**Hand-over after the visit to the roadside and canal-bank contractor**

They mow embankments with brushcutters. Two men have slipped this year, so they want a remote-controlled tracked slope mower, with the operator standing on level ground. Three dealers would stock the same machine; plan on 500 a year.

**What it has to do**
- Cut 550 mm wide, with the height set from the radio, from 30 mm or lower to 130 mm or higher.
- Work on 40° banks, up, down and across, at 2.5 km/h or more.
- Work four hours with fuel stops only, no charging.
- Answer the radio at 100 m.
- Carry a stop button that halts travel, lift and engine together.
- Live outdoors: rain, wet grass, dust, stones.

**Limits**
- 1,050 mm wide and 1,050 mm long at most, for their gates and trailer.
- 550 mm high at most, to pass under guard rails and branches.
- 165 kg at most, without fuel.
- ISO 5395: the blade's enclosure must reach at least 3 mm below the cutting edge.

**What it must fit**
- The dealers already service one 224 cc, 4.4 kW petrol engine, so we use it. Vertical 25 mm shaft with 8 mm key and 3/8-24 end thread, three M8 on a 203 mm circle, 24 V starter, 1.5 L tank.
- The crews' 24 V mains chargers have XT60 plugs.
- A front bumper is sold separately: four M8 in a row, 193 and 243 mm either side of the middle, 310 mm above the ground.

**Money and making**
Works cost should stay below 2,600 euros. We are a farm-machinery welding shop with few fitters. There is no budget for press or moulding tools; a pattern or a simple die is the most we can pay for.

## Design

## What a 40° bank asks of the machine

I plan on 147.5 kg.

- **Climbing:** 147.5 × 9.81 × sin 40° = 930 N, or 465 N a track, before rolling resistance.
- **Cross slope:** the outer lugs end 449 mm from the middle, so the machine tips only if its centre of mass is above 449 / tan 40° = 535 mm. The whole machine is lower than that.
- **Grip:** the tracks need a friction coefficient of tan 40° = 0.84, so the treads need deep lugs. Mine are 18 mm. If they slip on wet grass, they need spikes.

## An engine that rises with the blade

The cut must move by at least 100 mm, and that decides the layout.

| Choice | Taken | Alternative | Why it loses |
|---|---|---|---|
| Engine's place | On the lifting deck, blade on the crankshaft | On the frame, with a belt to the deck | 100 mm of travel is 50 mm either way; over a 230 mm belt that is 12° out of line, and a V-belt stands about one |
| Track drive | Generator and two electric gearmotors | Shafts or belts from the engine | They would have to follow the same travel; cables simply hang in loops |
| Energy | Small battery, charged on the move | Battery alone | Four hours at half the climbing power is about 2 kWh, or 60 kg of lead batteries; that breaks 165 kg |
| Blade drive | Rigid | Electric clutch | It adds cost; without it the blade turns whenever the engine runs |
| Lift | One lever, tie rods, two actuators | An actuator at each corner | Four need position feedback to keep the deck level |

The engine sits between the tracks and rises through an open bay in the cover. The electrical box is behind it.

## Tracks and drive

The sprocket has ten teeth at 60 mm pitch, so the cord radius is 600 / 2π = 95.5 mm. Climbing takes 465 × 0.0955 = 44 N m a side. The gearmotor gives 54 N m rated and 110 N m peak, which leaves 10 N m for rolling resistance. At 83 rpm the speed is 0.6 m × 83 / 60 = 0.83 m/s, or 3.0 km/h. A spring brake is meant to hold the slope.

Each track runs round the sprocket and three 150 mm wheels on sealed 6004 bearings. The end axles slide in slots with 47 mm of travel, set by M10 rods.

The sprocket hangs 90 mm outside the side plate. Two 25 mm deep ribs behind the gearbox stiffen the 4 mm plate. I estimate 200 to 275 MPa there at peak torque, which is why the plate is S355; this must be tested. The ribs are still S235, which yields at 235 MPa: they must become S355, and their welds' fatigue be worked out.

## Power for two jobs

At 40° both drives take 2 × 44 N m × 8.7 rad/s / 0.75 = 1.0 kW. The generator gives 1.5 kW. Pulleys of 80 and 56 mm datum diameter turn it at 2,800 × 80 / 56 = 4,000 rpm. With the generator at full load at most 2.9 kW is left for the blade, or 9.9 N m. Thick grass may ask 14 N m, so the operator must slow down uphill. Even at 2.5 km/h the climb takes 1.0 × 2.5 / 3.0 = 0.83 kW, which leaves at most 3.6 kW, or 12 N m.

## Lifting 41 kg and keeping it level

Engine, deck and generator come to about 41 kg, or 400 N. They hang on a parallelogram with 190 mm lower arms. The front lever turns 17° up and 32° down, which puts the edge between 19 and 151 mm above the ground.

The worst load comes facing downhill at the lowest cut:

- moment: 400 × (0.101 cos 40° + 0.161 sin 40°) = 72 N m
- actuators' lever arm there: 59 mm
- force: 72 / 0.059 / 2 = 610 N each, against 1,000 N rated

The stroke is 70 mm at 8 mm/s, so full travel takes 9 s. The screws lock themselves.

## Blade, deck and flying stones

The blade is 550 × 60 × 5 mm. Skirts and end lips reach 66 mm below the deck's top and the edge is at 58, so the walls stand 8 mm lower than the edge. The skirts bulge to clear the blade's tips by 5 mm and the side plates by 8. Rubber flaps close both ends. The lips keep them from folding into the blade.

The 3 mm deck would shake with the engine, which fires at 23 Hz and turns at 47. Two ribs and two braces, 30 mm high, frame its foot.

There is no clutch, so the engine always starts against the blade, and a pull rope would put someone next to it. The recoil starter therefore has no rope or handle: the engine starts only from the radio, with everyone clear. Flat batteries then need the mains charger.

## What each piece is made of

At 500 a year with no press tools, nearly everything is laser-cut and folded. Tabs place the deck's ears and the track beam's cheek for welding.

| Pieces | Material | Process |
|---|---|---|
| Side plates, track beams | S355, 4 mm, in the cold-forming grade S355MC | Laser, fold round one thickness |
| Lugs, drive and deck ribs, gussets, levers, cranks | S235, 6 mm | Laser |
| Front beam | S235 box section, 60 × 50 × 3 | Saw, drill |
| Wheels | Ductile iron | Sand cast, turned; 3,000 a year carry a pattern |
| Axles, pulleys | C45 | Turned; pulleys broached |
| Sprockets and hubs | S355 | 12 mm laser-cut plate; hub turned, then reamed and broached after welding |
| Tie rods | S235 bright bar | Turned, threaded |
| Deck, skirts | S235, 3 mm | Laser, fold |
| Flaps | EPDM, 4 mm | Steel-rule die |
| Blade | 42CrMo4, 44 HRC | Laser, bend, harden, grind |
| Hood, cover, box | S235, 2 mm | Laser, fold |
| Relay board | FR4 | Etched, varnished |

Bought parts include the engine, gearmotors, tracks, generator, actuators, lamps, two 12 V 12 Ah lead batteries, motor controller, radio, bearings and clevises.

## Leads that follow the deck

The generator and starter leads plug into the box's front wall and hang in loops long enough for the lowest cut. Looms to motors, actuators and lamps leave through grommets and end in keyed plugs. The antenna stands on the box's sloping panel, with its tip above cover and engine. The key switch and stop button feed every relay coil. Pressing the button stops the lift, opens the drive contactor, closes the brakes and grounds the ignition.

## Building and servicing

1. Weld and coat the frame, track beams, lever, cranks, deck and box.
2. Bolt on hood, lamps, box, track frames and gearmotors.
3. Pin the lever and cranks to the rails.
4. Take the rope and handle off the recoil starter. Fit generator, engine, belt, guard and blade to the deck; raise it from below and pin it.
5. Fit tie rods and actuators, then the tracks, and tension them.
6. Fit leads, batteries, lid and cover.

The generator swings on its mount to tension the belt, with both bolts reached from above. The lid lies beside the box on its own leads. The tracks cover the rear pivot pins, so changing those means taking a track off.

## Check against the brief

| Target | Verdict |
|---|---|
| 550 mm cut | Met: the blade's corners run on a 550 mm circle |
| Cut 30 to 130 mm | Met: 19 to 151 |
| 40° banks | Torque for a straight climb: 44 of 54 N m, met only if rolling resistance, to be measured, stays under 10 N m a side. Descent missed: the drives can feed 0.77 kW back into the batteries. Turning on the bank, grip, the brakes' hold, fore-and-aft balance and the engine's oil supply to be tested; first ask the makers for the brake's torque (at least 44 / 36 = 1.2 N m at the motor) and the engine's permitted tilt |
| 2.5 km/h | Met: 3.0, but missed in thick grass on a 40° climb, where the blade gets at most 12 of 14 N m |
| Four hours without charging | Met by calculation: 1.5 kW against 1.0, or 1.3 at the drives' rated torque, plus 0.1 for the controls |
| Radio at 100 m | To be tested |
| Stop button | Met for lift and ignition; travel depends on the brakes' hold; the blade's run-down to be tested |
| Weather | To be tested, stones included; the lid has overlapping rims and no gasket, and the vents have only a mesh, so they need rain guards |
| Width 1,050 mm | Met: 927 over the track tensioners |
| Length 1,050 mm | Met: 949 with the front idlers fully out |
| Height 550 mm | Met at work: about 485 at the antenna, 466 at the raised engine. The transmitter stands higher while it is parked on the cover |
| 165 kg | Met: 147.5 |
| Enclosure 3 mm below the edge | Met: 8 |
| Engine, charger, bumper | Engine met: three M8 on 203 mm, 25 mm bores with 8 mm keyways, 3/8-24 bolt. Bumper met: four M8 holes at 193 and 243 mm, 310 mm up. XT60 socket fitted; ask whether the chargers suit lead batteries and the 10 A fuse |
| 500 a year, no press or moulding tools | Tools met: one wheel pattern and one flap die; the fitters' hours are to be worked out |
| 2,600 euros | Not costed, which must be done before release; the rigid blade drive, lead batteries, single lift lever and folded sheet serve it |

There are two more weak spots, and both stay open. The charging circuit has no current limiter or dump resistor, so battery life must be watched, and overcharged batteries can vent explosive gas; the current limit in point 1 must work on level ground too. The track beam may twist by about 0.7° at peak torque, an estimate to be tested; if the track then runs off, the beam must be stiffened.

The model below has no answer yet to two missed needs, and both must be settled before release:

1. **Coming down a 40° bank:** limit the batteries' charging current, and add a dump resistor for the 930 N × 0.83 m/s = 0.77 kW that the descent can feed back. Still to be worked out are the current that the batteries may take, how to hold them to it on the supply they share with the drives, and where so hot a resistor can sit clear of grass, leads and hands. Both add to the works cost.
2. **2.5 km/h in thick grass on a 40° climb:** ask the contractor whether it may be cut more slowly, or in two passes.

design.py (build123d, millimetres) builds the pieces and their assembly, and ends with product, the parts list, where each made piece names the folder of its shop programs. Its other words: bodies: what moves as one, the first standing still; joins: how the copies of a body hold; joints: a tree, each at 0 in the pose drawn; loops: pins that close a linkage; couples: gears, screws, belts and cables; rolls: how it runs on the floor; cables: drawn only; order: each copy with the way it comes from, and how far; show: about six seconds of the product at work; along: threaded on before the wire is fixed; yearly: how many are made in a year; spec: the ratings, loads, sizes and flows of such a product; drives: what moves each axis; tools: tool points with their payload. Part 1 of 4:

FILE: design.py
"""Radio-controlled tracked slope mower: 550 mm cut, 224 cc engine, brushless track drive.

The lamps are at -x, the electrical box at +x, and the machine's left side is -y."""

import functools
import math

from build123d import *


LEFT, RIGHT = SIDES = (-1, 1)
CUT = Mode.SUBTRACT
CLEAR = {3: 3.4, 4: 4.5, 5: 5.5, 6: 6.6, 8: 9, 10: 11}
PITCH = {3: 0.5, 4: 0.7, 5: 0.8, 6: 1, 6.35: 0.7, 8: 1.25, 9.525: 1.058, 10: 1.5}
HEXAGON = {3: (5.5, 2, 2.4), 4: (7, 2.8, 3.2), 5: (8, 3.5, 4.7), 6: (10, 4, 5.2), 8: (13, 5.3, 6.8), 9.525: (14.3, 6, 8.3), 10: (16, 6.4, 8.4)}  # across flats, head, nut
WASHER = {6: (6.4, 12, 1.6), 8: (8.4, 16, 1.6), 10: (10.5, 20, 2), 12: (13, 24, 2.5)}
PAN_HEAD = {3: (5.6, 2.4), 4: (8, 3.1), 5: (9.5, 3.7), 6: (12, 4.6)}
RIVET_NUT = {5: (7, 12, 4), 6: (9, 14, 6)}  # hole, length, depth at which the thread begins
SHAFT_PLAY, TAB_PLAY = 0.03, 0.25  # off a keyed shaft, and round a tab that locates a welded piece

# Frame
FRAME_Y, PLATE_T, FRAME_T, FRONT_X = 295, 4, 3, -418
RAIL_TOP, RAIL_W, RAIL_H, RAIL_END, STUB_START = 340, 30, 62, 90, 211
BEAM_W, BEAM_H = 50, 60
BEAM_X = FRONT_X + BEAM_W / 2
PLATE_BOTTOM, ARCH_X, TONGUE_X, TONGUE_TOP = 140, -210, -305, 195
BUMPER_HOLES = (-243, -193, 193, 243)  # for the bumper, which is an option
DRIVE_RIBS, DRIVE_RIB_DEPTH, DRIVE_RIB_TOP, BOX_FLANGE, BOX_FLANGE_FOOT = (200, 260), 25, 294, 52, 24

# Running gear
TRACK_Y, TRACK_W, TRACK_T, LUG_H, LINKS = 385, 150, 12, 18, 32
WHEEL_R, RIM_W, RIM_T, WEB_T, HUB_R, HUB_W = 75, 30, 8, 8, 28, 44
AXLE_Z = WHEEL_R + TRACK_T + LUG_H
AXLES = FRONT_AXLE, MIDDLE_AXLE, REAR_AXLE = (-326, -10, 322)
BEARING_BORE, BEARING_D, BEARING_W = 20, 42, 12  # 6004-2RS
SEAT_D = BEARING_D - 0.015  # N7, for a turning outer ring
AXLE_SPAN, FORK_PLAY, AXLE_COLLAR_D, AXLE_THREAD = 92, 0.8, 25, 22  # a wheel slides into its fork with this play, which the axle bolts then draw shut
AXLE_L, SPACER_D, SPACER_L = AXLE_SPAN - FORK_PLAY - 0.5, 26, (AXLE_SPAN - FORK_PLAY - HUB_W) / 2
CARRIER_T, CARRIER_TOP, CARRIER_BOTTOM, CARRIER_HALF, CARRIER_DECK = 4, 140, 74, 366, 330
CARRIER_FACE = AXLE_SPAN / 2 + CARRIER_T
CARRIER_BOLTS, CARRIER_BOLT_Z = (-250, -190, 190, 250), 170
AXLE_SLOT, WHEEL_SLOT = (293, 340), 40
CHEEK_TABS, TAB_L, BEAM_GUSSETS, GUSSET_REACH = (-280, 0, 280), 24, (-220, 160, 220), 58  # from the middle axle
LUG_X, LUG_T, ROD_OFF, BRACKET_T, BRACKET_REACH, TENSION_ROD_L = 215, 6, 16, 4, 24, 120
SPROCKET_X, SPROCKET_Z, TEETH, SPROCKET_T, TOOTH_H = 175, 267, 10, 12, 16
SPROCKET_R = 89.5  # under the belt; the cords run on 191 diameter
TOOTH_W, TOOTH_TIP, POCKET_L, POCKET_DEPTH = 23, 14, 26, TOOTH_H + 1.5
BAND_W, BAND_H, RIDGE_W, RIDGE_H = 20, 7, 5, 9  # the tread's middle band over the pockets, and the ridge on each side of it
DRIVE_D, DRIVE_KEY, DRIVE_HUB_D, DRIVE_COLLAR_D, DRIVE_HUB_L, DRIVE_HUB_OUT = 22, 6, 44, 50, 36, 12
MOTOR_R, MOTOR_OFFSET, MOTOR_LEAN, MOTOR_L, MOTOR_FLANGE, MOTOR_SPIGOT = 55, 70, 21, 76, 5, 8
PLUG_D, PLUG_THREAD, MOTOR_PLUG_IN, MOTOR_PLUG_ANGLE = 28, 10, 45, 28  # keyed round plugs, M28 x 1
GEARBOX_HOLES = ((56, -5), (-56, -5), (34, -45), (-34, -45))

# Deck lift
PIVOTS, PIVOT_Z, PIVOT_D = (-318, -18), 294, 12
CRANK_Y, CRANK_T, BOSS_D, BOSS_L, BUSH_D = 252, 6, 26, 16, 16
END_FLOAT, BUSH_PRESS, CLIP_WIRE, CLIP_GAP = 1, 0.04, 2, 1.2
BOSS_Y = FRAME_Y - RAIL_W - END_FLOAT - BOSS_L / 2
TOP_PIN, TUBE_AT, PIN_D = (15, 89), (-3, 120), 10
ARM_L, ARM_DROOP = 190, 26
EYE_R, KNEE_AT, KNEE_DIP = 11, 135, 11  # the rear arms and the ears clear the drive motors at the actuators' longest
LOW_PIN = (ARM_L * math.cos(math.radians(ARM_DROOP)), -ARM_L * math.sin(math.radians(ARM_DROOP)))
LIFT_UP, LIFT_DOWN = 17, 32
TUBE_D, TUBE_WALL, SLEEVE_D, OUTER_Y = 25, 2.5, 32, 303
ACTUATOR_X, ACTUATOR_Y, PIN_Z = -104, 281, PIVOT_Z + TOP_PIN[1]
ACTUATOR_L = ACTUATOR_X - PIVOTS[0] - TOP_PIN[0]
CLEVIS_L, CLEVIS_SLOT, CLEVIS_W, TIE_D, TIE_THREAD, TIE_ENTERS = 60, 40, 20, 12, 28, 14  # DIN 71752 G10x40
TIE_L = PIVOTS[1] - PIVOTS[0] - 2 * (CLEVIS_L - TIE_ENTERS)
PIN_SPACER_D, PIN_SPACER_L = 16, 8.5

# Deck, about the blade's axis and from its upper face
ENGINE_X, DECK_Z, DECK_T = -60, 155, 3
DECK_HALF_L, DECK_HALF_W, DECK_BULGE, BULGE_FLAT, BULGE_END = 302, 260, 283, 90, 150  # the bulge clears the blade, and the side plates as the deck sways on a slope
SKIRT_H, EAR_Y, SKIRT_HOLE = 66, 245, (278, -18)  # skirts and end lips alike reach 8 below the cutting edge (ISO 5395 asks 3)
DECK_RIB_AT, DECK_BRACE_AT, DECK_RIB_H = 120, 124, 30  # four ribs frame the engine's foot
FLAP_T, FLAP_H, FLAP_DROP, STRIP_T, FLAP_FINGERS = 4, 106, 18, 2, 7
FLAP_BOLTS = [68 * (k - 3.5) for k in range(8)]
ENGINE_PCD, ENGINE_BOLT_ANGLES = 203, (90, 210, 330)
CRANK_D, CRANK_KEY, CRANK_KEY_L, CRANK_THREAD, SHOULDER_Z = 25, 8, 40, 9.525, -6  # tapped 3/8-24 UNF
PULLEY_W, ENGINE_PULLEY_D, GENERATOR_PULLEY_D, GROOVE_W, GROOVE_DEPTH = 16, 84, 60, 9.7, 11  # ISO 4183 SPZ grooves on 80 and 56 datum diameter
BELT_H, BELT_ANGLE, BELT_SPAN, GENERATOR_D, GENERATOR_KEY, GENERATOR_KEY_L = 8, 27, 228, 15, 5, 10
PULLEY_RECESS_D, PULLEY_RECESS = 26, 4  # it sinks the generator's end bolt
GENERATOR_PCD, GENERATOR_PILOT, GENERATOR_LEAD_Z, MOUNT_T, MOUNT_SINK = 92, 40, 100, 6, 14
GENERATOR_ARM, GENERATOR_SWING = 82, 15  # the centres close by 21 to fit the belt, and open by 21 to tension it
GUARD_T, GUARD_HALF, GUARD_BRIM, GUARD_DEPTH, GUARD_FROM, GUARD_TO = 2, 50, 21, 27, -52, 286
GUARD_STUDS = [(u, s * (GUARD_HALF + 11)) for u in (0, 255) for s in SIDES]
CLIP_AT, CLIP_REACH, POWER_LEAD = (250, 222), 17, 12  # a clip holds the starter's lead to the deck
BLADE_L, BLADE_W, BLADE_T, BLADE_BOLT, BLADE_Z = 550, 60, 5, 40, -58
EDGE_L, EDGE_ANGLE, EDGE_RUN_OUT = 110, 25, 15
WING_FROM, WING_SLANT, WING_ANGLE = 110, 13, 16
BLADE_TIP = math.sqrt((BLADE_L / 2) ** 2 - (BLADE_W / 2) ** 2)
BLADE_SLEEVE_D, SPIGOT_D, SPIGOT_L, HOLDER_T, HOLDER_STOCK, BLADE_WASHER_T = 44, 38, 7, 7.5, 0.5, 4
HOLDER_Z = BLADE_Z + BLADE_T + HOLDER_T
BLADE_SLEEVE_L = SHOULDER_Z - PULLEY_W - HOLDER_Z + SPIGOT_L
CRANK_END, GENERATOR_END = BLADE_Z + 1, SHOULDER_Z - PULLEY_W + PULLEY_RECESS + 0.5

# Hood, cover and box
SHEET = 2
HOOD_TOP, HOOD_X, HOOD_BACK, HOOD_FOOT, HOOD_KNEE, HOOD_Y, HOOD_CHIN = 448, -420, -373, 102, 168, 296, 247
HOOD_SCREW_Y, LAMP_Y, LAMP_Z, LAMP_BOLT_X, GRILLE_SLOTS, GRILLE_PITCH = 83, 198, 402, 15, 11, 8
COVER_TOP, COVER_X, COVER_BACK, COVER_Y, COVER_LIP = 438, -20, 312, 298, 14
BAY_X, BAY_Y, LEG_W, FOOT_SCREW, COVER_SCREW = 118, 177, 20, (-33, 281), (284, 210)
RIB_X, RIB_H = 175, 18
BOX_X, BOX_BACK, BOX_BOTTOM, BOX_TOP, BOX_Y, BOX_END_Y = 316, 490, 225, 449, 303, 302
BOX_RIDGE, BOX_EAVE, BOX_RIM = 397, 358, 16
BOX_FLOOR, BOX_WALL = BOX_BOTTOM + SHEET, BOX_X + SHEET
SLOPE = math.degrees(math.atan2(BOX_TOP - BOX_EAVE, BOX_BACK - BOX_RIDGE))
BOX_BOLTS = [(s * 255, z) for s in SIDES for z in (250, 314)]
LID_SCREWS, LID_SCREW_Z = (-250, 0, 250), 243
VENT_AT, FAN_SIZE, FAN_HOLES, SOCKET_AT = (396, 310), 120, 105, (372, 397)
SOCKET_SCREWS = ((-16, 0), (16, 0))
DRAINS, DRAIN_D = [(x, s * 288) for x in (334, 472) for s in SIDES], 8
DECK_SOCKETS = {"generator": (-80, 255), "starter": (-15, 255)}
GROMMETS, GROMMET_HOLE = {"left": (-272, 410), "right": (272, 410)}, 34
LEADS = {  # where each lead pierces its grommet, and its diameter
    "left": {"motor": (4, -7, 13), "actuator": (-9, 2, 5), "lamps": (2, 7, 8)},
    "right": {"motor": (-4, -7, 13), "actuator": (9, 2, 5), "engine": (-2, 7, 9)},
}

# Inside the box
BATTERY, BATTERY_X, BATTERY_PLAY, PAD_T, PAD_SQUEEZE = (99, 151, 98), 419, 2, 12, 4  # foam takes up cases that are 2 larger or smaller
BATTERY_TOP = BOX_FLOOR + BATTERY[2]
STRAP_W, STRAP_SCREW_Y, RAIL_HALF, LINER_T = 30, 176, 120, 3
STRAP_HALF, STRAP_TOP = BATTERY[1] + 2 * BATTERY_PLAY + FRAME_T, BATTERY[2] + PAD_T - PAD_SQUEEZE + FRAME_T
CONTROLLER_AT, CONTROLLER_HOLES = (20, 375), (130, 90)
REGULATOR_AT, REGULATOR_HOLES = (160, 290), 56
RECEIVER_AT, SMA_D = (170, 400), 6.35
CONTACTOR_AT, FUSE_AT, FUSE_BLOCK_AT, MINUS_BAR_AT, BASE_HOLES = (355, -220), (440, -220), (440, -253), (440, 205), 44
BOARD_AT, BOARD_SIZE, BOARD_T, STANDOFF_D, STANDOFF_L = (-157, 385), (170, 90), 1.6, 4.2, 10
BOARD_HOLES = [(u, v) for u in (-80, 0, 80) for v in (-40, 40)]
TERMINALS = {"supply": (-64, -37), "lift": (-24, -37), "lamps": (12, -37), "engine": (41, -37), "contactor": (66, -37)}
PLUGS = {"radio": (55, 38), "fan": (-80, 25), "meter": (79, 14), "lamp switch": (-12, 39), "stop": (-72, 1)}
PANEL = {"stop": (0, 78), "meter": (85, 78), "lamps": (-95, 26), "key": (190, 78), "antenna": (40, 22)}  # y, and distance down the slope
TRANSMITTER_X = 254


# ---------------------------------------------------------------- sketches and features


def side(y):
    """The plane at y in which a point is (x, z); it extrudes toward -y."""
    return Plane.XZ.offset(-y)


def across(x):
    return Plane.YZ.offset(x)


def level(z):
    return Plane.XY.offset(z)


def polar(r, angle, about=(0, 0)):
    return (about[0] + r * math.cos(math.radians(angle)), about[1] + r * math.sin(math.radians(angle)))


def corners(w, h):
    return [(a * w / 2, b * h / 2) for a in SIDES for b in SIDES]


def about(centre, offsets):
    return [(centre[0] + u, centre[1] + v) for u, v in offsets]


def outline(plane, *points):
    """A polygon; a point's third number rounds that corner."""
    with BuildSketch(plane) as sketch:
        Polygon(*[p[:2] for p in points], align=None)
        for p in points:
            if len(p) > 2 and p[2]:
                fillet(sketch.vertices().sort_by_distance((p[0], p[1], 0))[0], p[2])
    return sketch.sketch


def oblong(plane, u0, u1, v0, v1, r=0):
    return outline(plane, (u0, v0, r), (u1, v0, r), (u1, v1, r), (u0, v1, r))


def discs(plane, d, *centres):
    with BuildSketch(plane) as sketch:
        with Locations(*centres):
            Circle(d / 2)
    return sketch.sketch


def slots(plane, width, *pairs):
    with BuildSketch(plane) as sketch:
        for a, b in pairs:
            with Locations(((a[0] + b[0]) / 2, (a[1] + b[1]) / 2)):
                SlotCenterToCenter(math.dist(a, b), width, rotation=math.degrees(math.atan2(b[1] - a[1], b[0] - a[0])))
    return sketch.sketch


def tangent(a, b):
    """The outward direction, in degrees, of the line that touches circles a and b (x, y, r) on the left of the way from a to b."""
    return math.degrees(math.atan2(b[1] - a[1], b[0] - a[0]) + math.acos((a[2] - b[2]) / math.dist(a[:2], b[:2])))


def wrapped(plane, *circles):
    """What a band encloses that runs clockwise round the circles (x, y, r)."""
    ways = [tangent(a, b) for a, b in zip(circles, circles[1:] + circles[:1])]
    with BuildSketch(plane) as sketch:
        with BuildLine():
            for k, c in enumerate(circles):
                after, on, off = circles[(k + 1) % len(circles)], ways[k - 1], ways[k]
                ThreePointArc(polar(c[2], on, c), polar(c[2], on - (on - off) % 360 / 2, c), polar(c[2], off, c))
                Line(polar(c[2], off, c), polar(after[2], off, after))
        make_face()
    return sketch.sketch


def folded(plane, t, *points):
    """The section of a sheet t thick, bent to an inside radius of t. The points follow one face, and the metal lies to their left."""
    ways = [(Vector(*b) - Vector(*a)).normalized() for a, b in zip(points, points[1:])]
    near, far = [], []
    for k, p in enumerate(points):
        a, b = ways[max(k - 1, 0)], ways[min(k, len(ways) - 1)]
        shift, turn = Vector(-a.Y - b.Y, a.X + b.X) * (t / (1 + a.dot(b))), a.cross(b).Z
        radii = (0, 0) if abs(turn) < 1e-6 else (2 * t, t) if turn > 0 else (t, 2 * t)
        near.append((*p, radii[0]))
        far.append((p[0] + shift.X, p[1] + shift.Y, radii[1]))
    return outline(plane, *near, *far[::-1])


def spun(*points, mode=Mode.ADD):
    """Revolves a profile of (r, z) about the z axis."""
    revolve(outline(Plane.XZ, *points), Axis.Z, mode=mode)


def block(x0, x1, y0, y1, z0, z1, r=0, mode=Mode.ADD):
    extrude(oblong(level(z0), x0, x1, y0, y1, r), z1 - z0, mode=mode)


def rod(a, b, d, mode=Mode.ADD):
    way = Vector(b) - Vector(a)
    extrude(discs(Plane(origin=a, z_dir=way), d, (0, 0)), way.length, mode=mode)


def keyway(bore, width, length, z=0):
    """DIN 6885 keyway in a hub, toward +x."""
    block(0, keyway_depth(bore, width), -width / 2, width / 2, z, z + length, mode=CUT)


def keyway_depth(bore, width):
    return bore / 2 + {5: 2.3, 6: 2.8, 8: 3.3}[width]


def key_floor(bore, width):
    return bore / 2 - {5: 3, 6: 3.5, 8: 4}[width]


def key_seat(bore, width, z0, z1):
    extrude(slots(across(key_floor(bore, width)), width, ((0, z0 + width / 2), (0, z1 - width / 2))), width, mode=CUT)


def other_hand(part):
    with BuildPart() as piece:
        add(part)
        mirror(about=Plane.XZ, mode=Mode.REPLACE)
    return piece.part


# ---------------------------------------------------------------- frame


def on_gearbox(u, v):
    """(x, z) of a point of the gearbox's mounting face; v runs from the output to the motor."""
    return polar(v, 90 + MOTOR_LEAN, polar(u, MOTOR_LEAN, (SPROCKET_X, SPROCKET_Z)))


MOTOR_AT = on_gearbox(0, MOTOR_OFFSET)


@functools.cache
def make_right_side_plate():
    """Its outer face is y = 0. The top flange is the rail; the rear flange carries the box."""
    t, under, web_top, web_end = PLATE_T, RAIL_TOP - RAIL_H, RAIL_TOP - 2 * PLATE_T, BOX_X - 2 * PLATE_T
    rail_start, flange_top = FRONT_X + BEAM_W + 0.5, RAIL_TOP - 12
    with BuildPart() as plate:
        extrude(outline(side(0), (FRONT_X, RAIL_TOP, 4), (FRONT_X, under, 4), (ARCH_X, under - 6, 40), (ARCH_X, TONGUE_TOP, 30), (TONGUE_X, TONGUE_TOP, 25),
                        (TONGUE_X, PLATE_BOTTOM, 25), (web_end, PLATE_BOTTOM), (web_end, web_top), (rail_start - t, web_top), (rail_start - t, RAIL_TOP)), t)
        for start, end in ((rail_start, RAIL_END), (STUB_START, web_end)):
            extrude(folded(across(start), t, (0, web_top - 5), (0, RAIL_TOP), (-RAIL_W, RAIL_TOP)), end - start)
        extrude(folded(level(PLATE_BOTTOM), t, (web_end - 5, -t), (BOX_X - t, -t), (BOX_X - t, -BOX_FLANGE)), flange_top - PLATE_BOTTOM)
        extrude(outline(across(BOX_X), (-BOX_FLANGE, PLATE_BOTTOM), (-BOX_FLANGE_FOOT, PLATE_BOTTOM), (-BOX_FLANGE, BOX_BOTTOM)), -t, mode=CUT)  # it tapers on to the lower edge, with no notch
        extrude(discs(side(0), 2 * MOTOR_R + 6, MOTOR_AT), t, mode=CUT)
        extrude(discs(side(0), PIVOT_D + 0.3, *[(x, PIVOT_Z) for x in PIVOTS]), t, mode=CUT)
        extrude(discs(side(0), 7, (FRONT_X + 12, 312), (FRONT_X + 31, 292)), t, mode=CUT)  # they vent the front beam
        extrude(discs(side(0), CLEAR[8], *[on_gearbox(*p) for p in GEARBOX_HOLES]), t, mode=CUT)
        extrude(discs(side(0), CLEAR[10], *[(MIDDLE_AXLE + x, CARRIER_BOLT_Z) for x in CARRIER_BOLTS]), t, mode=CUT)
        extrude(discs(across(BOX_X), CLEAR[8], *[(y - FRAME_Y, z) for y, z in BOX_BOLTS if y > 0]), -t, mode=CUT)
        extrude(discs(level(RAIL_TOP), RIVET_NUT[6][0], (FOOT_SCREW[0], FOOT_SCREW[1] - FRAME_Y)), -t, mode=CUT)
    return plate.part


def make_left_side_plate():
    return other_hand(make_right_side_plate())


@functools.cache
def make_right_rail_angle():
    """It closes the rail to a box; its face toward the engine is y = 0."""
    start, under = FRONT_X + BEAM_W, RAIL_TOP - RAIL_H
    with BuildPart() as angle:
        extrude(folded(across(start), FRAME_T, (0, RAIL_TOP - PLATE_T), (0, under), (RAIL_W - PLATE_T, under)), RAIL_END - start)
        extrude(discs(side(FRAME_T), PIVOT_D + 0.3, *[(x, PIVOT_Z) for x in PIVOTS]), FRAME_T, mode=CUT)
    return angle.part


def make_left_rail_angle():
    return other_hand(make_right_rail_angle())


BEAM_SCREWS = [(x, s * y) for x, y in ((0, HOOD_SCREW_Y), (LAMP_BOLT_X, LAMP_Y)) for s in SIDES]


def make_front_beam():
    half = FRAME_Y - PLATE_T
    with BuildPart() as beam:
        with BuildSketch(Plane.XZ):
            RectangleRounded(BEAM_W, BEAM_H, 1.5 * FRAME_T)
            RectangleRounded(BEAM_W - 2 * FRAME_T, BEAM_H - 2 * FRAME_T, 0.5 * FRAME_T, mode=CUT)
        extrude(amount=half, both=True)
        extrude(discs(across(0), CLEAR[8], *[(y, 0) for y in BUMPER_HOLES]), BEAM_W, both=True, mode=CUT)
        extrude(discs(level(0), RIVET_NUT[6][0], *BEAM_SCREWS), BEAM_H, mode=CUT)
    return beam.part


def make_actuator_lug():
    drop = RAIL_TOP - PIN_Z
    with BuildPart() as lug:
        extrude(outline(side(CRANK_T / 2), (-10.5, drop), (28, drop), (24, 12, 20), (-10.5, 12, 11)), CRANK_T)
        extrude(discs(side(0), PIN_D + 0.3, (0, 0)), CRANK_T, both=True, mode=CUT)
    return lug.part


def make_side_gusset():
    """It stiffens the side plate behind the arch; its back is y = 0."""
    with BuildPart() as gusset:
        extrude(outline(across(-CRANK_T / 2), (0, TONGUE_TOP + 1), (11, TONGUE_TOP + 1), (7, PIVOT_Z, 4), (0, PIVOT_Z)), CRANK_T)
    return gusset.part


def make_drive_rib():
    """Two of them stiffen the side plate between the gearbox and the track beam's bolts; its back is y = 0"""
    low, depth = PLATE_BOTTOM + 4, DRIVE_RIB_DEPTH
    with BuildPart() as rib:
        extrude(outline(across(-CRANK_T / 2), (0, low), (depth - 10, low), (depth, low + 20), (depth, DRIVE_RIB_TOP - 20), (depth - 10, DRIVE_RIB_TOP), (0, DRIVE_RIB_TOP)), CRANK_T)
    return rib.part


# ---------------------------------------------------------------- running gear


def axle_holes(y):
    return slots(side(y), 10.5, *[((e * AXLE_SLOT[0], 0), (e * AXLE_SLOT[1], 0)) for e in SIDES]) + discs(side(y), 10.5, (0, 0))


def axle_plate(y, top):
    """The face that carries the axles, with round noses."""
    low = CARRIER_BOTTOM - AXLE_Z
    return outline(side(y), (-CARRIER_HALF, low, 28), (CARRIER_HALF, low, 28), (CARRIER_HALF, top, 28), (-CARRIER_HALF, top, 28))


def make_track_beam():
    """About the middle axle, with the outer face toward +y."""
    t, top, inner, upstand = CARRIER_T, CARRIER_TOP - AXLE_Z, FRAME_Y - TRACK_Y, TONGUE_TOP - AXLE_Z
    reach = MIDDLE_AXLE - TONGUE_X
    with BuildPart() as beam:
        extrude(folded(across(-CARRIER_DECK), t, (CARRIER_FACE, top - 12), (CARRIER_FACE, top), (inner + 2 * t, top)), 2 * CARRIER_DECK)
        extrude(axle_plate(CARRIER_FACE, top - 2 * t), t)
        extrude(folded(across(-reach), t, (inner, top + 12), (inner, top - t), (inner + 12, top - t)), 2 * reach)
        extrude(outline(side(inner + t), (-reach, top + t), (reach, top + t), (reach, upstand, 25), (-reach, upstand, 25)), t)
        wheels = [((-68, 0), (68, 0)), *[((e * 232, 0), (e * CARRIER_HALF, 0)) for e in SIDES]]
        extrude(slots(level(top), WHEEL_SLOT, *wheels), -t, mode=CUT)
        with Locations(*[(x, t / 2 - CARRIER_FACE, top - t / 2) for x in CHEEK_TABS]):
            Box(TAB_L + TAB_PLAY, t + TAB_PLAY, t, mode=CUT)
        extrude(axle_holes(CARRIER_FACE), t, mode=CUT)
        extrude(discs(side(inner + t), CLEAR[10], *[(x, CARRIER_BOLT_Z - AXLE_Z) for x in CARRIER_BOLTS]), t, mode=CUT)
    return beam.part


def make_beam_cheek():
    """Carries the axles' inner ends; its tabs in the beam's top set the width of the fork"""
    t, top = CARRIER_T, CARRIER_TOP - AXLE_Z - CARRIER_T
    with BuildPart() as cheek:
        extrude(axle_plate(t / 2, top), t)
        with Locations(*[(x, 0, top + t / 2) for x in CHEEK_TABS]):
            Box(TAB_L, t, t)
        extrude(axle_holes(t / 2), t, mode=CUT)
    return cheek.part


def make_beam_gusset():
    """It stands in the corner between the track beam's top (z = 0) and its upstand (y = 0)"""
    high, nip = TONGUE_TOP - CARRIER_TOP - 2, CARRIER_T + 1
    with BuildPart() as gusset:
        extrude(outline(across(-CRANK_T / 2), (nip, 0), (GUSSET_REACH, 0), (GUSSET_REACH, 8), (8, high), (0, high), (0, nip)), CRANK_T)
    return gusset.part


def make_tension_lug():
    """It stands on z = 0; the rod runs along x."""
    with BuildPart() as lug:
        extrude(outline(across(-LUG_T / 2), (-15, 0), (15, 0), (15, ROD_OFF + 12, 12), (-15, ROD_OFF + 12, 12)), LUG_T)
        extrude(discs(across(0), CLEAR[10], (0, ROD_OFF)), LUG_T, both=True, mode=CUT)
    return lug.part


def make_tension_bracket():
    """It lies on z = 0 under the axle bolt; the rod leaves along +x."""
    t = BRACKET_T
    with BuildPart() as bracket:
        extrude(folded(side(14), t, (-15, 0), (BRACKET_REACH + t, 0), (BRACKET_REACH + t, ROD_OFF + 12)), 28)
        extrude(outline(across(0), (-14, 0), (14, 0), (14, ROD_OFF + 12, 10), (-14, ROD_OFF + 12, 10)), 40, both=True, mode=Mode.INTERSECT)
        extrude(outline(level(0), (-15, -14, 10), (40, -14), (40, 14), (-15, 14, 10)), 40, mode=Mode.INTERSECT)
        extrude(discs(level(0), 10.5, (0, 0)), t, mode=CUT)
        extrude(discs(across(BRACKET_REACH), 10, (0, ROD_OFF)), t, mode=CUT)  # M10
    return bracket.part


def wheel_profile(stock, tread, bore):
    """Hub, flat web and rim, with the draft of the casting; stock is what the hub's faces carry for turning."""
    face = HUB_W / 2 + stock
    half = [(HUB_R - (face - WEB_T / 2) / 18, face), (HUB_R, WEB_T / 2, 4), (WHEEL_R - RIM_T - 1, WEB_T / 2, 4), (WHEEL_R - RIM_T, RIM_W / 2, 1.5)]
    upper = [*bore, *half, *tread]
    return upper + [(p[0], -p[1], *p[2:]) for p in upper[::-1] if p[1]]


def make_wheel():
    seat, face = HUB_W / 2 - BEARING_W, HUB_W / 2
    bore = [(BEARING_D / 2 - 3, seat), (SEAT_D / 2, seat), (SEAT_D / 2, face - 0.5), (SEAT_D / 2 + 0.5, face)]
    with BuildPart() as wheel:
        spun(*wheel_profile(0, [(WHEEL_R, RIM_W / 2)], bore))
    return wheel.part


def make_axle():
    """A little shorter than its spacers, inner rings and collar together, so that its bolts clamp them"""
    end, collar, r = AXLE_L / 2, HUB_W / 2 - BEARING_W, BEARING_BORE / 2
    upper = [(AXLE_COLLAR_D / 2, collar), (r, collar), (r, end - 1), (r - 1, end), (5, end), (5, end - AXLE_THREAD), (4.25, end - AXLE_THREAD), (4.25, end - AXLE_THREAD - 6), (0, end - AXLE_THREAD - 8.5)]
    with BuildPart() as axle:
        spun(*upper, *[(r, -z) for r, z in upper[::-1]])  # M10 in both ends
    return axle.part


def bushing(bore, d, length, edge=0.5):
    with BuildPart() as bush:
        Cylinder(d / 2, length, align=(Align.CENTER, Align.CENTER, Align.MIN))
        Cylinder(bore / 2, length, align=(Align.CENTER, Align.CENTER, Align.MIN), mode=CUT)
        if edge:
            chamfer(bush.edges().filter_by(GeomType.CIRCLE), edge)
    return bush.part


def make_axle_spacer():
    """Between the beam and a bearing's inner ring"""
    return bushing(BEARING_BORE + 0.2, SPACER_D, SPACER_L, 0.3)


def make_bearing_inner_ring():
    return bushing(BEARING_BORE, 27, BEARING_W, 0)


def make_bearing_outer_ring():
    return bushing(27.6, BEARING_D, BEARING_W, 0.3)


def make_sprocket():
    """Its teeth bear square on the track's core bars at the cord line, and are relieved above it to enter"""
    cord, tip = SPROCKET_R + TRACK_T / 2, SPROCKET_R + TOOTH_H
    flank = [(SPROCKET_R - 3, TOOTH_W / 2), (cord + 2, TOOTH_W / 2, 12), (tip, TOOTH_TIP / 2, 3)]
    with BuildPart() as sprocket:
        with BuildSketch():
            Circle(SPROCKET_R)
            with PolarLocations(0, TEETH):
                add(outline(Plane.XY, *[(r, -v, *blend) for r, v, *blend in flank], *flank[::-1]))
            with PolarLocations(54, TEETH // 2):
                Circle(21, mode=CUT)
            Circle(DRIVE_HUB_D / 2 + 0.15, mode=CUT)
        extrude(amount=SPROCKET_T / 2, both=True)
    return sprocket.part


def make_sprocket_hub():
    """Its outer face is z = DRIVE_HUB_L; the sprocket lies against the collar"""
    r, collar, bore = DRIVE_HUB_D / 2, DRIVE_HUB_L - DRIVE_HUB_OUT - SPROCKET_T / 2, DRIVE_D / 2
    with BuildPart() as hub:
        spun((bore, 0.5), (bore + 0.5, 0), (DRIVE_COLLAR_D / 2 - 0.5, 0), (DRIVE_COLLAR_D / 2, 0.5), (DRIVE_COLLAR_D / 2, collar), (r, collar), (r, DRIVE_HUB_L - 0.5), (r - 0.5, DRIVE_HUB_L), (bore + 0.5, DRIVE_HUB_L), (bore, DRIVE_HUB_L - 0.5))
        keyway(DRIVE_D, DRIVE_KEY, DRIVE_HUB_L)
    return hub.part


def track_circles(out):
    """The wheels that the track runs round, taken so far outside its inner face."""
    return ((FRONT_AXLE, AXLE_Z, WHEEL_R + out), (SPROCKET_X, SPROCKET_Z, SPROCKET_R + out), (REAR_AXLE, AXLE_Z, WHEEL_R + out))


def track_stations(phase):
    """For each link, a plane on the track's inner face, with z outward; phase 0 is the pocket of the sprocket's uppermost tooth."""
    front, top, rear = track_circles(TRACK_T / 2)
    up, down = tangent(front, top), tangent(top, rear)
    turns = [(top, rear, up, down), (rear, front, down, -90), (front, top, -90, up - 360)]
    arcs = [math.radians(on - off) * c[2] for c, _, on, off in turns]
    runs = [math.dist(polar(c[2], off, c), polar(n[2], off, n)) for c, n, _, off in turns]
    length, planes = sum(arcs + runs), []
    for link in range(LINKS):
        s = (math.radians(up - TOOTH_ANGLE) * top[2] + (link + phase) * length / LINKS) % length
        for (c, _, on, _), arc, run in zip(turns, arcs, runs):
            if s < arc + run:
                angle = on - math.degrees(min(s, arc) / c[2])
                x, z = polar(max(s - arc, 0), angle - 90, polar(c[2] - TRACK_T / 2, angle, c))
                (ax, az), (ox, oz) = polar(1, angle - 90), polar(1, angle)
                planes.append(Plane((x, 0, z), (ax, 0, az), (ox, 0, oz)))
                break
            s -= arc + run
    return planes


TOOTH_ANGLE = 74


# The top of a tread lug, and how far each point spreads at the belt: (along, across, spread along, spread across)
LUG_SHAPE = ((-6.5, 21, -6, 2), (-4, 24, -5, 4), (3.5, 24, 8, 4), (6, 21, 11, 4), (7, 12, 12, 7), (11, 9, 11, 7), (16.5, 8, 9, 5), (18.5, 2, 9, 0), (16.5, -4, 9, -5), (8, -5.5, 12, -9),
             (0, -11, 13, -8), (-3.5, -20, 11, -3), (-6.5, -23, 7, -4), (-14, -23, -4, -4), (-16.5, -20, -5, -3), (-13, -11, -7, 0), (-7.5, 1, -8, 0), (-6.5, 11, -7, 1))


def tread_lug():
    """A swept bar across the track with a stem along +x, on flared flanks; +y is toward the track's middle."""
    def section(z, flare):
        with BuildSketch(level(z)) as sketch:
            with BuildLine():
                Spline(*[(u + flare * du, v + flare * dv) for u, v, du, dv in LUG_SHAPE], periodic=True)
            make_face()
        return sketch.sketch
    with BuildPart() as lug:
        loft([section(-7, 1.5), section(7, 0.4), section(LUG_H, 0)])
    return lug.part


def guide_tooth():
    with BuildPart() as tooth:
        loft([oblong(level(1), -11, 11, -7, 7), oblong(level(-17), -4, 4, -3, 4)])
    return tooth.part


def make_track():
    with BuildPart() as track:
        extrude(wrapped(side(0), *track_circles(TRACK_T)), TRACK_W / 2, both=True)
        extrude(wrapped(side(0), *track_circles(TRACK_T + BAND_H)), BAND_W / 2, both=True)
        for s in SIDES:
            extrude(wrapped(side(s * (BAND_W + RIDGE_W) / 2), *track_circles(TRACK_T + RIDGE_H)), RIDGE_W / 2, both=True)
        lug, tooth = tread_lug(), guide_tooth()
        add([p * Location((0, s * 41, TRACK_T), 90 + 90 * s) * lug for s, phase in zip(SIDES, (0.5, 0)) for p in track_stations(phase)])
        extrude(wrapped(side(0), *track_circles(0)), TRACK_W, both=True, mode=CUT)
        add([p * Location((0, s * (RIM_W / 2 + 9), 0), 90 - 90 * s) * tooth for p in track_stations(0.5) for s in SIDES])
        with Locations(*[p.location for p in track_stations(0)]):
            Box(POCKET_L, SPROCKET_T + 4, 2 * POCKET_DEPTH, mode=CUT)  # pockets for the sprocket's teeth
            Box(POCKET_L - 4, 2, 2 * (TRACK_T + RIDGE_H), rotation=(0, 0, 15), mode=CUT)  # soil leaves them through slits in the band
        block(FRONT_AXLE - WHEEL_R, REAR_AXLE + WHEEL_R, -TRACK_W, TRACK_W, -LUG_H, 0, mode=CUT)  # the floor flattens the lugs
    return track.part


def make_gearbox():
    """The mounting face is z = 0, the output points along +z and the motor lies toward +y. It keeps 10 from the track."""
    with BuildPart() as box:
        spun((0, 0), (70, 0), (70, 16), (67, 18), (65, 40, 8), (30, 40, 3), (28, 64), (DRIVE_D / 2 + 3.2, 64), (DRIVE_D / 2 + 3.2, 20), (0, 20))
        extrude(discs(level(0), 2 * MOTOR_R + 10, (0, MOTOR_OFFSET)), MOTOR_FLANGE)
        extrude(discs(level(0), 2 * MOTOR_R + 5, (0, MOTOR_OFFSET)), -MOTOR_SPIGOT)
        extrude(discs(level(0), 18, (0, MOTOR_OFFSET)), 24)
        extrude(discs(level(0), 8, *GEARBOX_HOLES), 18, mode=CUT)  # M8
    return box.part


MOTOR_SOCKET = [(MOTOR_R + out, 0, -MOTOR_PLUG_IN) for out in (3, 3 + PLUG_THREAD)]


def make_drive_motor():
    """From the gearbox's mounting face; its socket points along +x."""
    with BuildPart() as motor:
        extrude(discs(level(-MOTOR_SPIGOT), 2 * MOTOR_R, (0, 0)), MOTOR_SPIGOT - MOTOR_L)
        rod((0, 0, -MOTOR_PLUG_IN), MOTOR_SOCKET[1], PLUG_D)
    return motor.part


def make_motor_end_cap():
    """It covers the Hall sensors and the brake."""
    with BuildPart() as cap:
        spun((0, 0), (MOTOR_R + 1.5, 0), (MOTOR_R + 1.5, -13, 2), (MOTOR_R - 7, -13), (MOTOR_R - 9, -10), (26, -12), (22, -20, 2), (0, -20))
        with Locations((0, 0, -11)), PolarLocations(36, 6):
            Box(26, 4, 7)
        extrude(discs(level(-10), 9, *[polar(MOTOR_R - 10, a) for a in (30, 150, 270)]), -6)
    return cap.part


DRIVE_HUB_Z = TRACK_Y - FRAME_Y + DRIVE_HUB_OUT - DRIVE_HUB_L


def make_drive_shaft():
    r, end = (DRIVE_D - SHAFT_PLAY) / 2, DRIVE_HUB_Z + DRIVE_HUB_L - 1
    with BuildPart() as shaft:
        spun((0, 20.2), (DRIVE_D / 2 + 3, 20.2), (DRIVE_D / 2 + 3, DRIVE_HUB_Z), (r, DRIVE_HUB_Z), (r, end - 1), (r - 1, end), (4, end), (4, end - 22), (0, end - 22))  # M8
        key_seat(DRIVE_D, DRIVE_KEY, DRIVE_HUB_Z + 3, DRIVE_HUB_Z + 31)
    return shaft.part


# ---------------------------------------------------------------- deck lift


def crank_arm(*lobes):
    extrude(wrapped(side(0), *lobes), CRANK_T / 2, both=True)


def crank_holes():
    extrude(discs(side(0), BOSS_D + 0.3, (0, 0)), CRANK_T, both=True, mode=CUT)
    extrude(discs(side(0), PIN_D + 0.25, TOP_PIN, LOW_PIN), CRANK_T, both=True, mode=CUT)


def make_lever_plate():
    with BuildPart() as plate:
        crank_arm((0, 0, 20), (*TUBE_AT, 17.5), (*TOP_PIN, 11))
        crank_arm((0, 0, 19), (*LOW_PIN, 13))
        crank_holes()
        extrude(discs(side(0), TUBE_D + 0.3, TUBE_AT), CRANK_T, both=True, mode=CUT)
    return plate.part


def make_outer_lever_plate():
    with BuildPart() as plate:
        crank_arm((*TUBE_AT, 17.5), (*TOP_PIN, 12), (TUBE_AT[0] - 11, TOP_PIN[1] - 4, 8))
        extrude(discs(side(0), TUBE_D + 0.3, TUBE_AT) + discs(side(0), PIN_D + 0.25, TOP_PIN), CRANK_T, both=True, mode=CUT)
    return plate.part


def make_rear_crank():
    """The upper arm sweeps back, clear of the clevis, and the lower arm dips under the drive motor."""
    elbow, knee = (27, 55, 12), (*polar(KNEE_AT, -ARM_DROOP - KNEE_DIP), 14)
    with BuildPart() as crank:
        crank_arm((0, 0, 20), elbow)
        crank_arm((*elbow[:2], 11.9), (*TOP_PIN, 11))
        crank_arm((0, 0, 19), knee)
        crank_arm((*knee[:2], 13.9), (*LOW_PIN, EYE_R))
        crank_holes()
    return crank.part


TUBE_HALF = OUTER_Y + CRANK_T / 2
SLEEVE_L = OUTER_Y - CRANK_Y - CRANK_T


def make_cross_tube():
    with BuildPart() as tube:
        with BuildSketch():
            Circle(TUBE_D / 2)
            Circle(TUBE_D / 2 - TUBE_WALL, mode=CUT)
        extrude(amount=TUBE_HALF, both=True)
    return tube.part


def make_lever_sleeve():
    return bushing(TUBE_D + 0.3, SLEEVE_D, SLEEVE_L)


def make_tube_cap():
    with BuildPart() as cap:
        extrude(discs(level(0), TUBE_D - 2, (0, 0)), SHEET)
    return cap.part


def make_crank_boss():
    return bushing(BUSH_D, BOSS_D, BOSS_L)


def make_pivot_bush():
    return bushing(PIVOT_D + 0.08, BUSH_D + BUSH_PRESS, BOSS_L, 0.3)


def make_pin_spacer():
    return bushing(PIN_D + 0.3, PIN_SPACER_D, PIN_SPACER_L, 0.3)


def make_tie_rod():
    end = TIE_L / 2
    upper = [(TIE_D / 2, end - TIE_THREAD - 1), (5, end - TIE_THREAD), (5, end - 1), (4, end), (0, end)]
    with BuildPart() as tie:
        spun(*upper, *[(r, -z) for r, z in upper[::-1]])  # M10 at both ends
    return tie.part


def make_clevis():
    """The pin lies along y through the origin, and the thread toward +x."""
    half = CLEVIS_W / 2
    with BuildPart() as clevis:
        extrude(outline(side(half), (-12, -half, 8), (CLEVIS_SLOT + 5, -half), (CLEVIS_SLOT + 5, half), (-12, half, 8)), CLEVIS_W)
        rod((CLEVIS_SLOT, 0, 0), (CLEVIS_L, 0, 0), 18)
        block(-13, CLEVIS_SLOT, -5, 5, -half, half, mode=CUT)
        rod((0, -half, 0), (0, half, 0), PIN_D + 0.1, CUT)
        rod((CLEVIS_SLOT, 0, 0), (CLEVIS_L, 0, 0), 10, CUT)  # M10
    return clevis.part


def make_actuator():
    """About its rear pin; the rod leaves along +x, and the motor lies above the tube."""
    with BuildPart() as case:
        extrude(wrapped(across(13), (0, 0, 17), (0, 33, 20)), 18)
        fillet(case.faces().sort_by(Axis.X)[0].edges(), 3)
        rod((31, 0, 0), (134, 0, 0), 32)
        block(31, 46, -17, 17, 2, 20)
        rod((31, 0, 33), (40, 0, 33), 38)
        rod((40, 0, 33), (112, 0, 33), 36)
        rod((112, 0, 33), (115, 0, 33), 34)
        rod((115, 0, 33), (119, 0, 33), 13)
        rod((38, -19, 13), (38, 19, 13), 7)
        extrude(outline(side(0), (-11, -11, 10), (14, -11), (14, 11), (-11, 11, 10)), CLEVIS_W / 2 - CRANK_T - 0.3, both=True)
        rod((0, -11, 0), (0, 11, 0), PIN_D + 0.1, CUT)
        rod((42, 0, 0), (134, 0, 0), 20.2, CUT)
    return case.part


def make_actuator_wiper():
    return bushing(20.2, 33, 8, 1)


def make_actuator_boot():
    """The ribbed strain relief of the actuator's lead; it stands on z = 0."""
    with BuildPart() as boot:
        spun((0, 0), *[(5 - 0.4 * k - groove, 3 * k + up) for k in range(4) for groove, up in ((0, 0), (0, 2), (1, 2), (1, 3))], (0, 12))
    return boot.part


def make_actuator_rod():
    """About its eye."""
    with BuildPart() as ram:
        rod((-109, 0, 0), (11, 0, 0), 20)
        chamfer(ram.edges().sort_by(Axis.X)[-1], 1.5)
        rod((0, -11, 0), (0, 11, 0), PIN_D + 0.1, CUT)
    return ram.part


# ---------------------------------------------------------------- deck


def on_belt(u, v):
    """(x, y) of a point u along the belt from the crankshaft and v across it."""
    return polar(v, BELT_ANGLE + 90, polar(u, BELT_ANGLE))


ENGINE_HOLES = [polar(ENGINE_PCD / 2, a) for a in ENGINE_BOLT_ANGLES]
GENERATOR_HOLES = [polar(GENERATOR_PCD / 2, a) for a in range(45, 360, 90)]
MOUNT_BOLTS = [(0, s * GENERATOR_ARM) for s in SIDES]  # the one in the slot, and the pivot
EARS = [(x + LOW_PIN[0], s * EAR_Y, PIVOT_Z + LOW_PIN[1]) for x in PIVOTS for s in SIDES]
DECK_EDGE = [(DECK_T - DECK_HALF_L, DECK_HALF_W), (-BULGE_END, DECK_HALF_W), (-BULGE_FLAT, DECK_BULGE), (BULGE_FLAT, DECK_BULGE), (BULGE_END, DECK_HALF_W), (DECK_HALF_L - DECK_T, DECK_HALF_W)]


def swing_slot(plane, pivot, radius, angle, width):
    """The way that a point at this radius and angle goes as the generator swings."""
    with BuildSketch(plane) as sketch:
        SlotArc(CenterArc(pivot, radius, angle - GENERATOR_SWING, 2 * GENERATOR_SWING, mode=Mode.PRIVATE), width)
    return sketch.sketch


def make_deck():
    """Its end lips stand in the blade's plane, and keep the flaps from folding into it."""
    t = DECK_T
    with BuildPart() as deck:
        extrude(folded(side(DECK_HALF_W), t, (DECK_HALF_L, -SKIRT_H), (DECK_HALF_L, 0), (-DECK_HALF_L, 0), (-DECK_HALF_L, -SKIRT_H)), 2 * DECK_HALF_W)
        extrude(outline(level(-t), *DECK_EDGE[1:5][::-1], *[(x, -y) for x, y in DECK_EDGE[1:5]]), t)
        extrude(discs(level(0), 60.5, (0, 0)), -t, mode=CUT)
        extrude(discs(level(0), CLEAR[8], *ENGINE_HOLES), -t, mode=CUT)
        extrude(discs(level(0), 10.5, *[on_belt(BELT_SPAN, v) for _, v in MOUNT_BOLTS]), -t, mode=CUT)  # DIN 929 weld nuts
        extrude(swing_slot(level(0), on_belt(BELT_SPAN, GENERATOR_ARM), GENERATOR_ARM, BELT_ANGLE - 90, 26), -t, mode=CUT)
        extrude(discs(level(0), 6, *[on_belt(*p) for p in GUARD_STUDS], CLIP_AT), -t, mode=CUT)  # clinch studs
        with Locations(*[(x - ENGINE_X, y, -t / 2) for x, y, _ in EARS]):
            Box(TAB_L + TAB_PLAY, CRANK_T + TAB_PLAY, t, mode=CUT)
        extrude(discs(across(0), CLEAR[6], *[(y, -FLAP_DROP) for y in FLAP_BOLTS]), DECK_HALF_L, both=True, mode=CUT)
    return deck.part

def make_deck_skirt():
    """It is welded to the deck's top and to both lips."""
    t, end = DECK_T, DECK_HALF_L - DECK_T
    with BuildPart() as skirt:
        extrude(folded(level(-SKIRT_H), t, *DECK_EDGE[::-1]), SKIRT_H - t)
        for e in SIDES:
            extrude(outline(side(DECK_HALF_W), (e * end, -t), (e * (end - t), -t), (e * end, -2 * t)), t, both=True, mode=CUT)
            extrude(discs(side(DECK_HALF_W), CLEAR[8], (e * SKIRT_HOLE[0], SKIRT_HOLE[1])), t, mode=CUT)
    return skirt.part


def make_deck_rib():
    """It stands on z = 0 and runs from skirt to skirt, before and behind the engine"""
    half = [(DECK_HALF_W - 4, 0), (DECK_HALF_W - 4, DECK_RIB_H / 2), (DECK_HALF_W - 64, DECK_RIB_H)]
    with BuildPart() as rib:
        extrude(outline(across(-CRANK_T / 2), *half, *[(-y, z) for y, z in half[::-1]]), CRANK_T)
    return rib.part


def make_deck_brace():
    """It joins the ribs beside the engine; water runs out under its corners"""
    end = DECK_RIB_AT - CRANK_T / 2
    half = [(end - 8, 0), (end, 8), (end, DECK_RIB_H)]
    with BuildPart() as brace:
        extrude(outline(side(CRANK_T / 2), *half, *[(-x, z) for x, z in half[::-1]]), CRANK_T)
    return brace.part


def make_deck_ear():
    """About its pin; a tab places it in the deck"""
    drop, foot, face = DECK_Z - PIVOT_Z - LOW_PIN[1], 25, side(CRANK_T / 2)
    flank = tangent((-foot, drop, 0), (0, 0, EYE_R))
    with BuildPart() as ear:
        extrude(outline(face, (-foot, drop), (foot, drop), polar(EYE_R, 180 - flank), polar(EYE_R, flank)), CRANK_T)
        extrude(discs(face, 2 * EYE_R, (0, 0)), CRANK_T)
        block(-TAB_L / 2, TAB_L / 2, -CRANK_T / 2, CRANK_T / 2, drop - DECK_T, drop)
        extrude(discs(side(0), PIN_D + 0.25, (0, 0)), CRANK_T, both=True, mode=CUT)
    return ear.part


def flap_edge():
    """Slits part the lower edge into fingers."""
    top, finger = FLAP_DROP - 4, 2 * DECK_HALF_W / FLAP_FINGERS
    hem = top - FLAP_H
    slits = [(finger * k - DECK_HALF_W + x, y) for k in range(1, FLAP_FINGERS) for x, y in ((-1, hem), (-1, -22), (1, -22), (1, hem))]
    return [(DECK_HALF_W, top), (-DECK_HALF_W, top), (-DECK_HALF_W, hem), *slits, (DECK_HALF_W, hem)]


def make_flap():
    """About the middle of its row of bolts; it lies on z = 0 and hangs toward -y."""
    with BuildPart() as flap:
        extrude(outline(level(0), *flap_edge()), FLAP_T)
        extrude(discs(level(0), CLEAR[6], *[(x, 0) for x in FLAP_BOLTS]), FLAP_T, mode=CUT)
    return flap.part


def make_flap_strip():
    with BuildPart() as strip:
        block(-DECK_HALF_W, DECK_HALF_W, -10, 10, 0, STRIP_T, 2)
        extrude(discs(level(0), CLEAR[6], *[(x, 0) for x in FLAP_BOLTS]), STRIP_T, mode=CUT)
    return strip.part


GROOVE_TAPER = math.tan(math.radians(17))


def pulley(d, bore, key):
    r, mid, floor = d / 2, PULLEY_W / 2, GROOVE_W / 2 - GROOVE_DEPTH * GROOVE_TAPER
    lower = [(bore / 2, 0.5), (bore / 2 + 0.5, 0), (r - 0.5, 0), (r, 0.5), (r, mid - GROOVE_W / 2), (r - GROOVE_DEPTH, mid - floor)]
    with BuildPart() as wheel:
        spun(*lower, *[(r, PULLEY_W - z) for r, z in lower[::-1]])
        keyway(bore, key, PULLEY_W)
    return wheel.part


def make_engine_pulley():
    return pulley(ENGINE_PULLEY_D, CRANK_D, CRANK_KEY)


def make_generator_pulley():
    """The recess for the end bolt is at the top, and the pulley is fitted with it downward."""
    with BuildPart() as wheel:
        add(pulley(GENERATOR_PULLEY_D, GENERATOR_D, GENERATOR_KEY))
        extrude(discs(level(PULLEY_W), PULLEY_RECESS_D, (0, 0)), -PULLEY_RECESS, mode=CUT)
    return wheel.part


def make_v_belt():
    """About the crankshaft, with the generator toward +x"""
    r, inner = ENGINE_PULLEY_D / 2, GROOVE_W / 2 - BELT_H * GROOVE_TAPER
    path = wrapped(level(0), (0, 0, r), (BELT_SPAN, 0, GENERATOR_PULLEY_D / 2)).face().outer_wire()
    start, along = path.position_at(0), path.tangent_at(0)
    inward = Vector(0, 0, 1).cross(along)
    inward *= math.copysign(1, inward.dot(Vector(BELT_SPAN / 2, 0, 0) - start))
    with BuildPart() as belt:
        sweep(outline(Plane(start, inward, along), (0, -GROOVE_W / 2), (BELT_H, -inner), (BELT_H, inner), (0, GROOVE_W / 2)), path)
    return belt.part


def make_belt_guard():
    """A pan with four walls, which hangs from z = 0 and drains at its corners"""
    t, gap, floor = GUARD_T, 0.5, -GUARD_DEPTH
    hat = [(-GUARD_HALF - GUARD_BRIM, -t), (-GUARD_HALF, -t), (-GUARD_HALF, floor), (GUARD_HALF, floor), (GUARD_HALF, -t), (GUARD_HALF + GUARD_BRIM, -t)]
    with BuildPart() as guard:
        extrude(folded(across(GUARD_FROM + t + gap), t, *hat), GUARD_TO - GUARD_FROM - 2 * (t + gap))
        for end, e in zip((GUARD_FROM, GUARD_TO), SIDES):
            block(*sorted((end - e * (t + gap), end - e * 2 * t)), -GUARD_HALF, GUARD_HALF, floor, floor + 2 * t, mode=CUT)  # corner relief
            corner = [(end - e * 8, floor), (end, floor), (end, floor + 8)]
            extrude(folded(side(0), t, *corner[::e]), GUARD_HALF - 2 * t, both=True)
            extrude(oblong(across(end), -GUARD_HALF, GUARD_HALF, floor + 2 * t, -gap), -e * t)
        extrude(discs(level(0), BLADE_SLEEVE_D + 8, (0, 0)), floor, mode=CUT)
        extrude(discs(level(0), CLEAR[6], *GUARD_STUDS), -t, mode=CUT)
    return guard.part


def make_blade_sleeve():
    """The spigot that centres it in the holder is at the top, and it is fitted with that end downward"""
    r, spigot, bore, top = BLADE_SLEEVE_D / 2, SPIGOT_D / 2, CRANK_D / 2, BLADE_SLEEVE_L
    with BuildPart() as sleeve:
        spun((bore, 0.5), (bore + 0.5, 0), (r - 0.5, 0), (r, 0.5), (r, top - SPIGOT_L), (spigot, top - SPIGOT_L), (spigot, top - 0.5), (spigot - 0.5, top), (bore + 0.5, top), (bore, top - 0.5))
        keyway(CRANK_D, CRANK_KEY, top)
    return sleeve.part


def holder_plate(t):
    with BuildPart() as holder:
        block(-BLADE_BOLT - 15, BLADE_BOLT + 15, -BLADE_W / 2, BLADE_W / 2, -t, 0, 10)
        extrude(discs(level(0), SPIGOT_D + TAB_PLAY, (0, 0)), -t, mode=CUT)
        extrude(discs(level(0), 8, *[(s * BLADE_BOLT, 0) for s in SIDES]), -t, mode=CUT)  # M8
    return holder.part


def make_blade_holder():
    """Its upper face is z = 0; its two side bolts drive the blade"""
    return holder_plate(HOLDER_T)


EDGE_START = (BLADE_TIP - EDGE_L, -BLADE_W / 2)
EDGE_LINE = [polar(50, 180 + EDGE_RUN_OUT, EDGE_START), EDGE_START, (BLADE_TIP + 5, -BLADE_W / 2)]


def blade_wing():
    """The trailing corner, bent up along a slanting line, so that it grows out of the bar without a notch."""
    radius, along = 4 * BLADE_T, Vector(*polar(1, -WING_SLANT))
    section = Plane(Vector(WING_FROM, BLADE_W / 2) - along * 10, (*polar(1, 90 - WING_SLANT), 0), along)
    heel = polar(radius, WING_ANGLE - 90, (0, radius))
    with BuildLine(section) as bend:
        RadiusArc((0, 0), heel, -radius)
        Line(heel, polar(BLADE_W, WING_ANGLE, heel))
    bar = Solid.make_box(BLADE_TIP, BLADE_W, BLADE_W, Plane((0, -BLADE_W / 2, -1)))
    underside = Shell([(Face.extrude(edge, along * BLADE_TIP) & bar).face() for edge in bend.edges()])
    return Solid.thicken(underside, math.copysign(BLADE_T, underside.faces()[0].normal_at().Z))


def edge_bevel():
    """What the wheel takes off the leading edge; it runs out on a slant toward the hub."""
    width = BLADE_T / math.tan(math.radians(EDGE_ANGLE))
    with BuildPart() as ground:
        for angle, mode in ((0, Mode.ADD), (EDGE_RUN_OUT, Mode.INTERSECT)):
            section = Plane((*EDGE_START, 0), (*polar(1, 90 + angle), 0), (*polar(1, angle), 0))
            extrude(outline(section, (-BLADE_W, -BLADE_T), (-width, -BLADE_T), (2 * width, 2 * BLADE_T), (-BLADE_W, 2 * BLADE_T)), EDGE_L + 10, both=True, mode=mode)
    return ground.part


def blade_blank():
    half = [(BLADE_TIP, -BLADE_W / 2), (BLADE_TIP, BLADE_W / 2 - (BLADE_TIP - WING_FROM) * math.tan(math.radians(WING_SLANT))), (WING_FROM, BLADE_W / 2)]
    with BuildPart() as blank:
        extrude(outline(level(0), *half, *[(-x, -y) for x, y in half]), BLADE_T)
        with PolarLocations(0, 2):
            add(blade_wing())
        extrude(discs(level(0), CRANK_D, (0, 0)) + discs(level(0), 8.5, *[(s * BLADE_BOLT, 0) for s in SIDES]), BLADE_T, mode=CUT)
    return blank.part


def make_blade():
    """It lies on z = 0 and turns clockwise from above; the crankshaft's end centres it, and behind each ground edge a wing lifts the grass."""
    with BuildPart() as blade:
        add(blade_blank())
        with PolarLocations(0, 2):
            add(edge_bevel(), mode=CUT)
    return blade.part


def make_generator_mount():
    """It lies on the deck under the generator, swings about one bolt and locks in its slot, both from above"""
    lock, pivot = MOUNT_BOLTS
    ends = [(*polar(2 * GENERATOR_ARM, -90 + e * GENERATOR_SWING, pivot), 17) for e in SIDES]
    with BuildPart() as mount:
        extrude(wrapped(level(0), (*pivot, 14), (0, 0, 58), ends[1], (*lock, 17), ends[0], (0, 0, 58)), MOUNT_T)
        extrude(discs(level(0), GENERATOR_PILOT + 0.3, (0, 0)) + discs(level(0), 8.4, pivot), MOUNT_T, mode=CUT)
        extrude(swing_slot(level(0), pivot, 2 * GENERATOR_ARM, -90, CLEAR[8]), MOUNT_T, mode=CUT)
        with Locations(*[facing((*p, 0), -Z) for p in GENERATOR_HOLES]):
            CounterSinkHole(CLEAR[6] / 2, MOUNT_SINK / 2, MOUNT_T, 90)
    return mount.part


def make_generator():
    """It stands on z = 0, with a pilot below and its lead's gland at the side"""
    pilot = GENERATOR_PILOT / 2
    with BuildPart() as case:
        spun((10.2, -4), (pilot - 0.5, -4), (pilot, -3.5), (pilot, 0), (58, 0), (58, 16), (55, 18), (55, 108), (58, 110), (58, 124, 6), (22, 126), (20, 132), (0, 132), (0, 40), (10.2, 40))
        with Locations((0, 0, 63)), PolarLocations(55, 18):
            Box(6, 4, 90)
        rod((0, 0, GENERATOR_LEAD_Z), (*polar(72, -90 - BELT_ANGLE), GENERATOR_LEAD_Z), 22)
        extrude(discs(level(0), 6, *GENERATOR_HOLES), 14, mode=CUT)  # M6
    return case.part


def make_generator_shaft():
    """From the deck's upper face."""
    r, end, top = (GENERATOR_D - SHAFT_PLAY) / 2, GENERATOR_END, MOUNT_T + 39.8
    with BuildPart() as shaft:
        spun((0, top), (10, top), (10, SHOULDER_Z), (r, SHOULDER_Z), (r, end + 0.5), (r - 0.5, end), (3, end), (3, end + 15), (0, end + 15))  # M6
        key_seat(GENERATOR_D, GENERATOR_KEY, end + 1, end + 1 + GENERATOR_KEY_L)
    return shaft.part


# The engine is bought whole. Its origin is the middle of the mounting face, and the cylinder points to -x.
BLOCK_TOP, SHROUD_TOP, CYLINDER_Y, FILLER_AT, AIR_KNOB_AT = 150, 214, -32, (102, -106), (-148, -138)
RECOIL_SCREWS = [polar(97, a) for a in (60, 180, 300)]
